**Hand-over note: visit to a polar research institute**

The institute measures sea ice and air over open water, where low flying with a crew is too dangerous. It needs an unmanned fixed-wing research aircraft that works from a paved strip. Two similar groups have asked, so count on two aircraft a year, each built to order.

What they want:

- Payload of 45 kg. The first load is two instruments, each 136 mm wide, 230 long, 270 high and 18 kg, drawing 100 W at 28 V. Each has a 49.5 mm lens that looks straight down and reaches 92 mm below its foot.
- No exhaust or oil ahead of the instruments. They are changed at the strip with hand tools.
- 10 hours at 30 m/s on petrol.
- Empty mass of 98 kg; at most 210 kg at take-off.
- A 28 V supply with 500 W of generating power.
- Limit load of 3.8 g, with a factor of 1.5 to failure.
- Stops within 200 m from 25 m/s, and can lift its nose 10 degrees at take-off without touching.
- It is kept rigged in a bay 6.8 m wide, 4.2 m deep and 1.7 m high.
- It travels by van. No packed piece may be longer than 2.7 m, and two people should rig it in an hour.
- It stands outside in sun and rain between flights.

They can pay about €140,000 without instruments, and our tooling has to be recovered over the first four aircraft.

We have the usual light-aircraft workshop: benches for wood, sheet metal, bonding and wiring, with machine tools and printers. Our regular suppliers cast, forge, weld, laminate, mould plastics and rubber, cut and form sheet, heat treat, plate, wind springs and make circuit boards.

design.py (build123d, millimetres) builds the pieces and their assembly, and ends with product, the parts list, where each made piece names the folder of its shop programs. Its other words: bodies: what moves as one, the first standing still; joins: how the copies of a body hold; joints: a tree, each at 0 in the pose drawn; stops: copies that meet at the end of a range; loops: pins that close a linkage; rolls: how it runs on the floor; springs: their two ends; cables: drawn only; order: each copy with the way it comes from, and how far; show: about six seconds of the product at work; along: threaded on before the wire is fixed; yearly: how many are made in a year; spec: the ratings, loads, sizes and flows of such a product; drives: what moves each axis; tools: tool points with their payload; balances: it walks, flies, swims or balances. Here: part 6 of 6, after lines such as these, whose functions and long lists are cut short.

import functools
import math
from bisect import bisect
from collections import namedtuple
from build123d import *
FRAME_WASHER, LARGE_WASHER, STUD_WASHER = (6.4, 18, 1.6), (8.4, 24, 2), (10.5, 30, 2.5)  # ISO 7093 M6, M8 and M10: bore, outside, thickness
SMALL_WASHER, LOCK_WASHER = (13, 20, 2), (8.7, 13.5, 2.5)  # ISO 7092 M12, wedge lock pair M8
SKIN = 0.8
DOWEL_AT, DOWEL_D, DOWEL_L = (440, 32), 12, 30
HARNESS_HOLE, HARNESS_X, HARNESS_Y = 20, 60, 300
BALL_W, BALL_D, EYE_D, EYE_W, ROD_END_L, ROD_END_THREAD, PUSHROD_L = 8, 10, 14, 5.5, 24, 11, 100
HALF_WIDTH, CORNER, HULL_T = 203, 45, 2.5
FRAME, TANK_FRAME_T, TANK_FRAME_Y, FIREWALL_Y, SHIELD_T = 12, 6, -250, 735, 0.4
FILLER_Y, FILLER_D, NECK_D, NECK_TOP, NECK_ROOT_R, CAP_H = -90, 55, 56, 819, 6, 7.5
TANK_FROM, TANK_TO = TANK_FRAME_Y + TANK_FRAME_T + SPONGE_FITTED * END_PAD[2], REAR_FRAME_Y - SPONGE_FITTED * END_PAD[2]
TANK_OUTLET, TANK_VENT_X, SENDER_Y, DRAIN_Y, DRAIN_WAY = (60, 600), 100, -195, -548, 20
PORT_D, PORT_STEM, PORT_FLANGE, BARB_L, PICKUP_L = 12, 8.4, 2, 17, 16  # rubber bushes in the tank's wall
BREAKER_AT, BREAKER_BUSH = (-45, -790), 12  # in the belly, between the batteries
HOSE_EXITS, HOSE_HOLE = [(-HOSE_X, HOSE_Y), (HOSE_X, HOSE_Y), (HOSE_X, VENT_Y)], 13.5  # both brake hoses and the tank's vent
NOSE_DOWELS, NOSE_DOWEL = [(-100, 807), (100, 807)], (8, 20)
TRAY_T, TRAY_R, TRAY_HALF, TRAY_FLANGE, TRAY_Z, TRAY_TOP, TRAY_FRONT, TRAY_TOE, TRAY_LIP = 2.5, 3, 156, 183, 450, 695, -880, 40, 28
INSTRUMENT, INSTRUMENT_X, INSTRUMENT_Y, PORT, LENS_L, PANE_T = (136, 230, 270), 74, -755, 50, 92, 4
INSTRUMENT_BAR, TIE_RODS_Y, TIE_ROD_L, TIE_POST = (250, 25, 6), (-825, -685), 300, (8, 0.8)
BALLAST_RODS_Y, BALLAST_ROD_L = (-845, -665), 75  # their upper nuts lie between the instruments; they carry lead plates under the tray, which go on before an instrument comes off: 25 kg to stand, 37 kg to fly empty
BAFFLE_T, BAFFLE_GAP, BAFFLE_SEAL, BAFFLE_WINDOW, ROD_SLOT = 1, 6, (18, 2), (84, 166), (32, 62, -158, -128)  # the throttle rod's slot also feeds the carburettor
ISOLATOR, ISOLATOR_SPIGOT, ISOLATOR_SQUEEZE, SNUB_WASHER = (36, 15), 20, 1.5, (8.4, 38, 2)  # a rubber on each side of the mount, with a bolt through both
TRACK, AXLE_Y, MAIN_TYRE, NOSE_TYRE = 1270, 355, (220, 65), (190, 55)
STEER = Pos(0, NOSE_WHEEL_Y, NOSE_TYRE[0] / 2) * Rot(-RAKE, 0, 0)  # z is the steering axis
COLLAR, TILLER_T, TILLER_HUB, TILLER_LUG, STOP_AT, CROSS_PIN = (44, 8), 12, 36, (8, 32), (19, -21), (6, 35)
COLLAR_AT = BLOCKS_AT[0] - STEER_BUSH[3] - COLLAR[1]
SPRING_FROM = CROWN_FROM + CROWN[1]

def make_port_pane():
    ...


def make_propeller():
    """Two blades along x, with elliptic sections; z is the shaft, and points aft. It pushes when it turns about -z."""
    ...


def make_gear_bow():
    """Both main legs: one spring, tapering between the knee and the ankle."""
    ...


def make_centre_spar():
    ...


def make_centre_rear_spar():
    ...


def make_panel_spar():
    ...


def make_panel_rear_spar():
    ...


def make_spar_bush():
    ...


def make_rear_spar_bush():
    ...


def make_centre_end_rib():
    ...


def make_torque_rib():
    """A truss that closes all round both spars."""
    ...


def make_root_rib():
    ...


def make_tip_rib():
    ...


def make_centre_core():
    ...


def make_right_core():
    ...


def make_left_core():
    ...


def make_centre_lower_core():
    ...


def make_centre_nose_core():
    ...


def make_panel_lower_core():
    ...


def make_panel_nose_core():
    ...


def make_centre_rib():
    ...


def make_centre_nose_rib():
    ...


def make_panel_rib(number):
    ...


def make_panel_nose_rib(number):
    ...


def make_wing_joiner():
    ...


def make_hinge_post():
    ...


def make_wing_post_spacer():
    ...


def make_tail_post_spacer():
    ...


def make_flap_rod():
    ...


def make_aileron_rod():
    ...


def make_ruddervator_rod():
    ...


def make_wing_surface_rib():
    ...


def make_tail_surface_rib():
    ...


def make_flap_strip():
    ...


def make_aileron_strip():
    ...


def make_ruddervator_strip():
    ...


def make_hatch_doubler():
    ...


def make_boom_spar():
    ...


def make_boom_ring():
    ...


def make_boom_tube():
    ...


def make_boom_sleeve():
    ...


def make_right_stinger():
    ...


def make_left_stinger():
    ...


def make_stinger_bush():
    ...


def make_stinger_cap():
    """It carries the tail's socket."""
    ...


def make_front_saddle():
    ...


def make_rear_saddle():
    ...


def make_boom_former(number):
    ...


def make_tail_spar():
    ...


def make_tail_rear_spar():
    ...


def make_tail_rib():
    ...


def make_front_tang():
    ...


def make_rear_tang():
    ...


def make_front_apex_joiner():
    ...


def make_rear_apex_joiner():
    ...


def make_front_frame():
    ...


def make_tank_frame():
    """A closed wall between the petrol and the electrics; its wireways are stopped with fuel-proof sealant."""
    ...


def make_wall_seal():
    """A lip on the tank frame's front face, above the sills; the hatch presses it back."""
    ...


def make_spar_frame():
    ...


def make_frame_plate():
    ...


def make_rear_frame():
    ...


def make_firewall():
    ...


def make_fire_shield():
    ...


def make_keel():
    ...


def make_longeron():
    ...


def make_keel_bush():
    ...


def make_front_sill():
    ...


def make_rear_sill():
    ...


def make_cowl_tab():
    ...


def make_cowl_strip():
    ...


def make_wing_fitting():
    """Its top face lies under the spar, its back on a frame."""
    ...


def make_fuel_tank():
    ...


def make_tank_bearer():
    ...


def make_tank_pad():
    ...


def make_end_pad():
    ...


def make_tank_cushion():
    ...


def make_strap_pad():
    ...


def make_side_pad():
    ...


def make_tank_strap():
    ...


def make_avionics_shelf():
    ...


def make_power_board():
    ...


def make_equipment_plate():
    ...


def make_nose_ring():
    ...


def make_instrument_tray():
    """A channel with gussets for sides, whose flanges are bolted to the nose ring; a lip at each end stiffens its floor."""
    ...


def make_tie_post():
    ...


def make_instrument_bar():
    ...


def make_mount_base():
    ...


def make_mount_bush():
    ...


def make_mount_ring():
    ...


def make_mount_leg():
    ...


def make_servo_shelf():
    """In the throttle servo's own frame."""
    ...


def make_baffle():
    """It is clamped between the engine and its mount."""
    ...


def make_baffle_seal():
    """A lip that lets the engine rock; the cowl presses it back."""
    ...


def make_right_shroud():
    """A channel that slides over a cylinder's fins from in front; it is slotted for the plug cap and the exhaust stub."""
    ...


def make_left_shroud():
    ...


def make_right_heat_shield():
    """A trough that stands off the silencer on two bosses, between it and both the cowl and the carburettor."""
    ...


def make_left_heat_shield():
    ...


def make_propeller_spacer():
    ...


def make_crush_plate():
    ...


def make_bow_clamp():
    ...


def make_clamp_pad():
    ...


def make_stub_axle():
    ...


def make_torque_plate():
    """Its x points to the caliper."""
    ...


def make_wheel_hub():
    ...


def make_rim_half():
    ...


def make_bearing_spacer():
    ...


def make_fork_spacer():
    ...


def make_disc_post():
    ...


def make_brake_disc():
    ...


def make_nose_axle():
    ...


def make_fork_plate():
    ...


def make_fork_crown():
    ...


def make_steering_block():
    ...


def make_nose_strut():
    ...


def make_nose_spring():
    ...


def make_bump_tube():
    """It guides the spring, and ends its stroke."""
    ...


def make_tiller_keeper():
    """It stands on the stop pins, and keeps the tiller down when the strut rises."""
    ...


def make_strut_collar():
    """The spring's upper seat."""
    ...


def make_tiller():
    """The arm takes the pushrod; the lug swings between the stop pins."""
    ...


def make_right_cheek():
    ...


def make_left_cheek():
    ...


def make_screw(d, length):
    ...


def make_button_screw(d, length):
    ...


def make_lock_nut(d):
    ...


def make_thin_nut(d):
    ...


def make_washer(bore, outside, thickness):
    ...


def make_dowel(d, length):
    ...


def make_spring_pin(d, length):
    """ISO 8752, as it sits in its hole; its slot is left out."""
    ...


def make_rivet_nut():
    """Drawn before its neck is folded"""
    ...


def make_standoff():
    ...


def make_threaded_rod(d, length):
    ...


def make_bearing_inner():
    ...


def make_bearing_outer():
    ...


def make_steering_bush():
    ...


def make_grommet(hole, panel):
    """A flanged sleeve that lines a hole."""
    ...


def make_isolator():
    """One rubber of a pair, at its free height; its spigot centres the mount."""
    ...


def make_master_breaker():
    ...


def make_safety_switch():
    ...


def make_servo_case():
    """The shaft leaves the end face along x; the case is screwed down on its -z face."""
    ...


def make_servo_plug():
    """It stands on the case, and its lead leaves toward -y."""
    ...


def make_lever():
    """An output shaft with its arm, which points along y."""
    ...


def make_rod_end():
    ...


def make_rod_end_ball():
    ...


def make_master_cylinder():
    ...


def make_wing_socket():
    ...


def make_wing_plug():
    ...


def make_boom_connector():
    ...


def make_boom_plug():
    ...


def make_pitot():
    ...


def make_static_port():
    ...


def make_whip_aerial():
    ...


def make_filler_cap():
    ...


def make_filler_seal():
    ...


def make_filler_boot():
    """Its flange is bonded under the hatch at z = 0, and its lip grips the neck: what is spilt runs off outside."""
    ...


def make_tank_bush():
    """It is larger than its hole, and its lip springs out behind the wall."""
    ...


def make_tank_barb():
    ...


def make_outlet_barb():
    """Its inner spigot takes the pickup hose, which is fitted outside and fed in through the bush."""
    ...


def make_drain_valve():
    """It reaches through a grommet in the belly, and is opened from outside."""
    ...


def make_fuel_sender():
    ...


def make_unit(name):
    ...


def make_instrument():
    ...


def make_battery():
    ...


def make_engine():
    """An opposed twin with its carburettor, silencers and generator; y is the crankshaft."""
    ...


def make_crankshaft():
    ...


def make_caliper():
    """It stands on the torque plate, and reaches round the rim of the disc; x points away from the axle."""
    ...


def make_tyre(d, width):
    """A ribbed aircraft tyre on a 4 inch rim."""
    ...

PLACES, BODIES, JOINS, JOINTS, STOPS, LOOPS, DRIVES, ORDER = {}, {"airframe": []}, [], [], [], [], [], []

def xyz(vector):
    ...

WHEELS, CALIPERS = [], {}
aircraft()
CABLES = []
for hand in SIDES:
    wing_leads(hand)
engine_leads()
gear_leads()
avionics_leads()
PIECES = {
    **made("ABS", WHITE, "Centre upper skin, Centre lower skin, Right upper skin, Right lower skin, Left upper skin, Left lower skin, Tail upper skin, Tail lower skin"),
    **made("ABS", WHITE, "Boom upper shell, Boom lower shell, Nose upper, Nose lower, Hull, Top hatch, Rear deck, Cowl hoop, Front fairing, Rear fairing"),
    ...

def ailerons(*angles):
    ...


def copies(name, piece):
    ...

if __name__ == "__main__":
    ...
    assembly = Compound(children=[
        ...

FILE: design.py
        *copies("Instrument tray", make_instrument_tray()),  # Instrument tray
        *copies("Right cheek", make_right_cheek()),  # Right cheek
        *copies("Left cheek", make_left_cheek()),  # Left cheek
        *copies("Baffle", make_baffle()),  # Baffle
        *copies("Right shroud", make_right_shroud()),  # Right shroud
        *copies("Left shroud", make_left_shroud()),  # Left shroud
        *copies("Centre end rib", make_centre_end_rib()),  # Centre end rib
        *copies("Root rib", make_root_rib()),  # Root rib
        *copies("Tip rib", make_tip_rib()),  # Tip rib
        *copies("Tail rib", make_tail_rib()),  # Tail rib
        *copies("Wing surface rib", make_wing_surface_rib()),  # Wing surface rib
        *copies("Tail surface rib", make_tail_surface_rib()),  # Tail surface rib
        *copies("Front frame", make_front_frame()),  # Front frame
        *copies("Tank frame", make_tank_frame()),  # Tank frame
        *copies("Spar frame", make_spar_frame()),  # Spar frame
        *copies("Rear frame", make_rear_frame()),  # Rear frame
        *copies("Firewall", make_firewall()),  # Firewall
        *copies("Avionics shelf", make_avionics_shelf()),  # Avionics shelf
        *copies("Tank bearer", make_tank_bearer()),  # Tank bearer
        *copies("Stinger cap", make_stinger_cap()),  # Stinger cap
        *copies("Boom former 1", make_boom_former(1)),  # Boom former 1
        *copies("Boom former 2", make_boom_former(2)),  # Boom former 2
        *copies("Boom former 3", make_boom_former(3)),  # Boom former 3
        *copies("Boom former 4", make_boom_former(4)),  # Boom former 4
        *copies("Centre core", make_centre_core()),  # Centre core
        *copies("Right core", make_right_core()),  # Right core
        *copies("Left core", make_left_core()),  # Left core
        *copies("Centre lower core", make_centre_lower_core()),  # Centre lower core
        *copies("Centre nose core", make_centre_nose_core()),  # Centre nose core
        *copies("Panel lower core", make_panel_lower_core()),  # Panel lower core
        *copies("Panel nose core", make_panel_nose_core()),  # Panel nose core
        *copies("Centre rib", make_centre_rib()),  # Centre rib
        *copies("Centre nose rib", make_centre_nose_rib()),  # Centre nose rib
        *copies("Panel rib 1", make_panel_rib(1)),  # Panel rib 1
        *copies("Panel rib 2", make_panel_rib(2)),  # Panel rib 2
        *copies("Panel rib 3", make_panel_rib(3)),  # Panel rib 3
        *copies("Panel rib 4", make_panel_rib(4)),  # Panel rib 4
        *copies("Panel rib 5", make_panel_rib(5)),  # Panel rib 5
        *copies("Panel rib 6", make_panel_rib(6)),  # Panel rib 6
        *copies("Panel nose rib 1", make_panel_nose_rib(1)),  # Panel nose rib 1
        *copies("Panel nose rib 2", make_panel_nose_rib(2)),  # Panel nose rib 2
        *copies("Panel nose rib 3", make_panel_nose_rib(3)),  # Panel nose rib 3
        *copies("Panel nose rib 4", make_panel_nose_rib(4)),  # Panel nose rib 4
        *copies("Panel nose rib 5", make_panel_nose_rib(5)),  # Panel nose rib 5
        *copies("Panel nose rib 6", make_panel_nose_rib(6)),  # Panel nose rib 6
        *copies("Flap strip", make_flap_strip()),  # Flap strip
        *copies("Aileron strip", make_aileron_strip()),  # Aileron strip
        *copies("Ruddervator strip", make_ruddervator_strip()),  # Ruddervator strip
        *copies("Centre rear spar", make_centre_rear_spar()),  # Centre rear spar
        *copies("Panel rear spar", make_panel_rear_spar()),  # Panel rear spar
        *copies("Tail spar", make_tail_spar()),  # Tail spar
        *copies("Tail rear spar", make_tail_rear_spar()),  # Tail rear spar
        *copies("Spar bush", make_spar_bush()),  # Spar bush
        *copies("Rear spar bush", make_rear_spar_bush()),  # Rear spar bush
        *copies("Keel", make_keel()),  # Keel
        *copies("Keel bush", make_keel_bush()),  # Keel bush
        *copies("Longeron", make_longeron()),  # Longeron
        *copies("Front sill", make_front_sill()),  # Front sill
        *copies("Rear sill", make_rear_sill()),  # Rear sill
        *copies("Cowl strip", make_cowl_strip()),  # Cowl strip
        *copies("Cowl tab", make_cowl_tab()),  # Cowl tab
        *copies("Mount bush", make_mount_bush()),  # Mount bush
        *copies("Boom spar", make_boom_spar()),  # Boom spar
        *copies("Boom ring", make_boom_ring()),  # Boom ring
        *copies("Boom tube", make_boom_tube()),  # Boom tube
        *copies("Boom sleeve", make_boom_sleeve()),  # Boom sleeve
        *copies("Right stinger", make_right_stinger()),  # Right stinger
        *copies("Left stinger", make_left_stinger()),  # Left stinger
        *copies("Front saddle", make_front_saddle()),  # Front saddle
        *copies("Rear saddle", make_rear_saddle()),  # Rear saddle
        *copies("Front tang", make_front_tang()),  # Front tang
        *copies("Rear tang", make_rear_tang()),  # Rear tang
        *copies("Front apex joiner", make_front_apex_joiner()),  # Front apex joiner
        *copies("Rear apex joiner", make_rear_apex_joiner()),  # Rear apex joiner
        *copies("Hatch doubler", make_hatch_doubler()),  # Hatch doubler
        *copies("Wing fitting", make_wing_fitting()),  # Wing fitting
        *copies("Tank strap", make_tank_strap()),  # Tank strap
        *copies("Equipment plate", make_equipment_plate()),  # Equipment plate
        *copies("Nose ring", make_nose_ring()),  # Nose ring
        *copies("Instrument bar", make_instrument_bar()),  # Instrument bar
        *copies("Propeller spacer", make_propeller_spacer()),  # Propeller spacer
        *copies("Crush plate", make_crush_plate()),  # Crush plate
        *copies("Bow clamp", make_bow_clamp()),  # Bow clamp
        *copies("Clamp pad", make_clamp_pad()),  # Clamp pad
        *copies("Torque plate", make_torque_plate()),  # Torque plate
        *copies("Wheel hub", make_wheel_hub()),  # Wheel hub
        *copies("Rim half", make_rim_half()),  # Rim half
        *copies("Bearing spacer", make_bearing_spacer()),  # Bearing spacer
        *copies("Fork spacer", make_fork_spacer()),  # Fork spacer
        *copies("Disc post", make_disc_post()),  # Disc post
        *copies("Fork plate", make_fork_plate()),  # Fork plate
        *copies("Fork crown", make_fork_crown()),  # Fork crown
        *copies("Steering block", make_steering_block()),  # Steering block
        *copies("Strut collar", make_strut_collar()),  # Strut collar
        *copies("Tiller", make_tiller()),  # Tiller
        *copies("Tiller keeper", make_tiller_keeper()),  # Tiller keeper

        *copies("Bump tube", make_bump_tube()),  # Bump tube
        *copies("Centre spar", make_centre_spar()),  # Centre spar
        *copies("Panel spar", make_panel_spar()),  # Panel spar
        *copies("Torque rib", make_torque_rib()),  # Torque rib
        *copies("Wing joiner", make_wing_joiner()),  # Wing joiner
        *copies("Frame plate", make_frame_plate()),  # Frame plate
        *copies("Gear bow", make_gear_bow()),  # Gear bow
        *copies("Stub axle", make_stub_axle()),  # Stub axle
        *copies("Nose axle", make_nose_axle()),  # Nose axle
        *copies("Nose strut", make_nose_strut()),  # Nose strut
        *copies("Nose spring", make_nose_spring()),  # Nose spring
        *copies("Hinge post", make_hinge_post()),  # Hinge post
        *copies("Wing post spacer", make_wing_post_spacer()),  # Wing post spacer
        *copies("Tail post spacer", make_tail_post_spacer()),  # Tail post spacer
        *copies("Flap rod", make_flap_rod()),  # Flap rod
        *copies("Aileron rod", make_aileron_rod()),  # Aileron rod
        *copies("Ruddervator rod", make_ruddervator_rod()),  # Ruddervator rod
        *copies("Fire shield", make_fire_shield()),  # Fire shield
        *copies("Brake disc", make_brake_disc()),  # Brake disc
        *copies("Tie post", make_tie_post()),  # Tie post
        *copies("Stinger bush", make_stinger_bush()),  # Stinger bush
        *copies("Right heat shield", make_right_heat_shield()),  # Right heat shield
        *copies("Left heat shield", make_left_heat_shield()),  # Left heat shield
        *copies("Mount base", make_mount_base()),  # Mount base
        *copies("Mount ring", make_mount_ring()),  # Mount ring
        *copies("Mount leg", make_mount_leg()),  # Mount leg
        *copies("Servo shelf", make_servo_shelf()),  # Servo shelf
        *copies("Fuel tank", make_fuel_tank()),  # Fuel tank
        *copies("Tank pad", make_tank_pad()),  # Tank pad
        *copies("Strap pad", make_strap_pad()),  # Strap pad
        *copies("Wall seal", make_wall_seal()),  # Wall seal
        *copies("Side pad", make_side_pad()),  # Side pad
        *copies("End pad", make_end_pad()),  # End pad
        *copies("Tank cushion", make_tank_cushion()),  # Tank cushion
        *copies("Baffle seal", make_baffle_seal()),  # Baffle seal
        *copies("Port pane", make_port_pane()),  # Port pane
        *copies("Power board", make_power_board()),  # Power board
        *copies("Screw M6x25", make_screw(6, 25)),  # Screw M6x25
        *copies("Button screw M4x8", make_button_screw(4, 8)),  # Button screw M4x8
        *copies("Screw M5x12", make_screw(5, 12)),  # Screw M5x12
        *copies("Screw M4x20", make_screw(4, 20)),  # Screw M4x20
        *copies("Screw M5x16", make_screw(5, 16)),  # Screw M5x16
        *copies("Screw M6x16", make_screw(6, 16)),  # Screw M6x16
        *copies("Screw M8x20", make_screw(8, 20)),  # Screw M8x20
        *copies("Screw M6x30", make_screw(6, 30)),  # Screw M6x30
        *copies("Screw M5x60", make_screw(5, 60)),  # Screw M5x60
        *copies("Screw M8x80", make_screw(8, 80)),  # Screw M8x80
        *copies("Screw M6x12", make_screw(6, 12)),  # Screw M6x12
        *copies("Button screw M4x16", make_button_screw(4, 16)),  # Button screw M4x16
        *copies("Button screw M4x25", make_button_screw(4, 25)),  # Button screw M4x25
        *copies("Screw M8x60", make_screw(8, 60)),  # Screw M8x60
        *copies("Screw M8x110", make_screw(8, 110)),  # Screw M8x110
        *copies("Button screw M4x10", make_button_screw(4, 10)),  # Button screw M4x10
        *copies("Button screw M4x12", make_button_screw(4, 12)),  # Button screw M4x12
        *copies("Button screw M3x10", make_button_screw(3, 10)),  # Button screw M3x10
        *copies("Button screw M3x6", make_button_screw(3, 6)),  # Button screw M3x6
        *copies("Screw M6x40", make_screw(6, 40)),  # Screw M6x40
        *copies("Screw M6x45", make_screw(6, 45)),  # Screw M6x45
        *copies("Ballast rod", make_threaded_rod(6, BALLAST_ROD_L)),  # Ballast rod
        *copies("Lock nut M4", make_lock_nut(4)),  # Lock nut M4
        *copies("Lock nut M6", make_lock_nut(6)),  # Lock nut M6
        *copies("Lock nut M8", make_lock_nut(8)),  # Lock nut M8
        *copies("Lock nut M12", make_lock_nut(12)),  # Lock nut M12
        *copies("Jam nut", make_thin_nut(4)),  # Jam nut
        *copies("Thin nut M10", make_thin_nut(10)),  # Thin nut M10
        *copies("Pushrod", make_threaded_rod(4, PUSHROD_L)),  # Pushrod
        *copies("Wing dowel", make_dowel(DOWEL_D, DOWEL_L)),  # Wing dowel
        *copies("Tip dowel", make_dowel(6, 24)),  # Tip dowel
        *copies("Nose dowel", make_spring_pin(*NOSE_DOWEL)),  # Nose dowel
        *copies("Cross pin", make_spring_pin(*CROSS_PIN)),  # Cross pin
        *copies("Stop pin", make_spring_pin(*CROSS_PIN)),  # Stop pin
        *copies("Rivet nut", make_rivet_nut()),  # Rivet nut
        *copies("Bearing inner ring", make_bearing_inner()),  # Bearing inner ring
        *copies("Bearing outer ring", make_bearing_outer()),  # Bearing outer ring
        *copies("Tie rod", make_threaded_rod(6, TIE_ROD_L)),  # Tie rod
        *copies("Switch nut", make_thin_nut(6)),  # Switch nut
        *copies("Safety switch", make_safety_switch()),  # Safety switch
        *copies("Breaker nut", make_thin_nut(BREAKER_BUSH)),  # Breaker nut
        *copies("Master breaker", make_master_breaker()),  # Master breaker
        *copies("Frame washer", make_washer(*FRAME_WASHER)),  # Frame washer
        *copies("Snub washer", make_washer(*SNUB_WASHER)),  # Snub washer
        *copies("Lock washer", make_washer(*LOCK_WASHER)),  # Lock washer
        *copies("Large washer", make_washer(*LARGE_WASHER)),  # Large washer
        *copies("Stud washer", make_washer(*STUD_WASHER)),  # Stud washer
        *copies("Axle washer", make_washer(*SMALL_WASHER)),  # Axle washer
        *copies("Standoff", make_standoff()),  # Standoff
        *copies("Steering bush", make_steering_bush()),  # Steering bush
        *copies("Wing grommet", make_grommet(HARNESS_HOLE, SKIN)),  # Wing grommet
        *copies("Hose grommet", make_grommet(HOSE_HOLE, HULL_T)),  # Hose grommet
        *copies("Drain grommet", make_grommet(DRAIN_WAY, HULL_T)),  # Drain grommet
        *copies("Baffle grommet", make_grommet(HOSE_HOLE, BAFFLE_T)),  # Baffle grommet
        *copies("Filler boot", make_filler_boot()),  # Filler boot
        *copies("Firewall grommet", make_grommet(HARNESS_HOLE, FRAME + SHIELD_T)),  # Firewall grommet
        *copies("Isolator", make_isolator()),  # Isolator
        *copies("Rod end", make_rod_end()),  # Rod end
        *copies("Rod end ball", make_rod_end_ball()),  # Rod end ball
        *copies("Servo case", make_servo_case()),  # Servo case
        *copies("Servo plug", make_servo_plug()),  # Servo plug
        *copies("Servo output", make_lever()),  # Servo output
        *copies("Master cylinder", make_master_cylinder()),  # Master cylinder
        *copies("Master cylinder lever", make_lever()),  # Master cylinder lever
        *copies("Brake caliper", make_caliper()),  # Brake caliper
        *copies("Main tyre", make_tyre(*MAIN_TYRE)),  # Main tyre
        *copies("Nose tyre", make_tyre(*NOSE_TYRE)),  # Nose tyre
        *copies("Engine", make_engine()),  # Engine
        *copies("Crankshaft", make_crankshaft()),  # Crankshaft
        *copies("Throttle lever", make_lever()),  # Throttle lever
        *copies("Propeller", make_propeller()),  # Propeller
        *copies("Wing socket", make_wing_socket()),  # Wing socket
        *copies("Wing plug", make_wing_plug()),  # Wing plug
        *copies("Boom connector", make_boom_connector()),  # Boom connector
        *copies("Boom plug", make_boom_plug()),  # Boom plug
        *copies("Pitot probe", make_pitot()),  # Pitot probe
        *copies("Static port", make_static_port()),  # Static port
        *copies("Whip aerial", make_whip_aerial()),  # Whip aerial
        *copies("Filler cap", make_filler_cap()),  # Filler cap
        *copies("Filler seal", make_filler_seal()),  # Filler seal
        *copies("Tank barb", make_tank_barb()),  # Tank barb
        *copies("Outlet barb", make_outlet_barb()),  # Outlet barb
        *copies("Tank bush", make_tank_bush()),  # Tank bush
        *copies("Drain valve", make_drain_valve()),  # Drain valve
        *copies("Fuel sender", make_fuel_sender()),  # Fuel sender
        *copies("Battery", make_battery()),  # Battery
        *copies("Autopilot", make_unit("Autopilot")),  # Autopilot
        *copies("Radio", make_unit("Radio")),  # Radio
        *copies("Satellite antenna", make_unit("Satellite antenna")),  # Satellite antenna
        *copies("Regulator", make_unit("Regulator")),  # Regulator
        *copies("Ignition unit", make_unit("Ignition unit")),  # Ignition unit
        *copies("Fuel valve", make_unit("Fuel valve")),  # Fuel valve
        *copies("Instrument", make_instrument()),  # Instrument
    ])

product = {
    "name": "Unmanned research aircraft",
    "yearly": 2,
    "pieces": PIECES,
    "bodies": BODIES,
    "joins": JOINS,
    "joints": JOINTS,
    "stops": STOPS,
    "springs": [{"copy": "Nose spring-1", "from": ["nose leg", xyz((STEER * Pos(0, 0, SPRING_FROM)).position)], "to": ["steering", xyz((STEER * Pos(0, 0, COLLAR_AT)).position)]}],
    "loops": LOOPS,
    "drives": DRIVES,
    "tools": [{"on": "Instrument tray-1", "at": [0, INSTRUMENT_Y, TRAY_Z + INSTRUMENT[2] / 2], "payload_kg": 45}],
    "rolls": {"along": [0, -1, 0], "wheels": WHEELS},
    "balances": True,
    "cables": CABLES,
    "order": ORDER,
    "show": [
        {"move": {**ailerons(-20, 15), "left ruddervator": 25, "right ruddervator": -25, "steering": 25, "brake": 20, "propeller": 360}, "seconds": 1.2},
        {"move": {**ailerons(15, -20), "left ruddervator": -25, "right ruddervator": 25, "steering": -25, "left flap": 30, "right flap": 18, "throttle": 30, "propeller": 1080}, "seconds": 1.5},
        {"move": {**ailerons(0, 0), "left ruddervator": 0, "right ruddervator": 0, "steering": 0, "left flap": 12, "right flap": 0, "brake": 0, "throttle": 75, "propeller": 2160}, "seconds": 1.3},
        {"move": {"roll": 2500, "left ruddervator": -20, "right ruddervator": -20, "propeller": 5040}, "seconds": 2.5, "steady": True}],
    "spec": {"size": [6100, 3600, 1400], "grams": 98000, "volts": 28, "watts": 500,
             "flows": [{"of": "petrol", "bar": 0.05, "in": [0, FILLER_Y, NECK_TOP - 25], "out": [TANK_OUTLET[0], TANK_TO + BARB_L, TANK_OUTLET[1]], "bore": 4}]}}
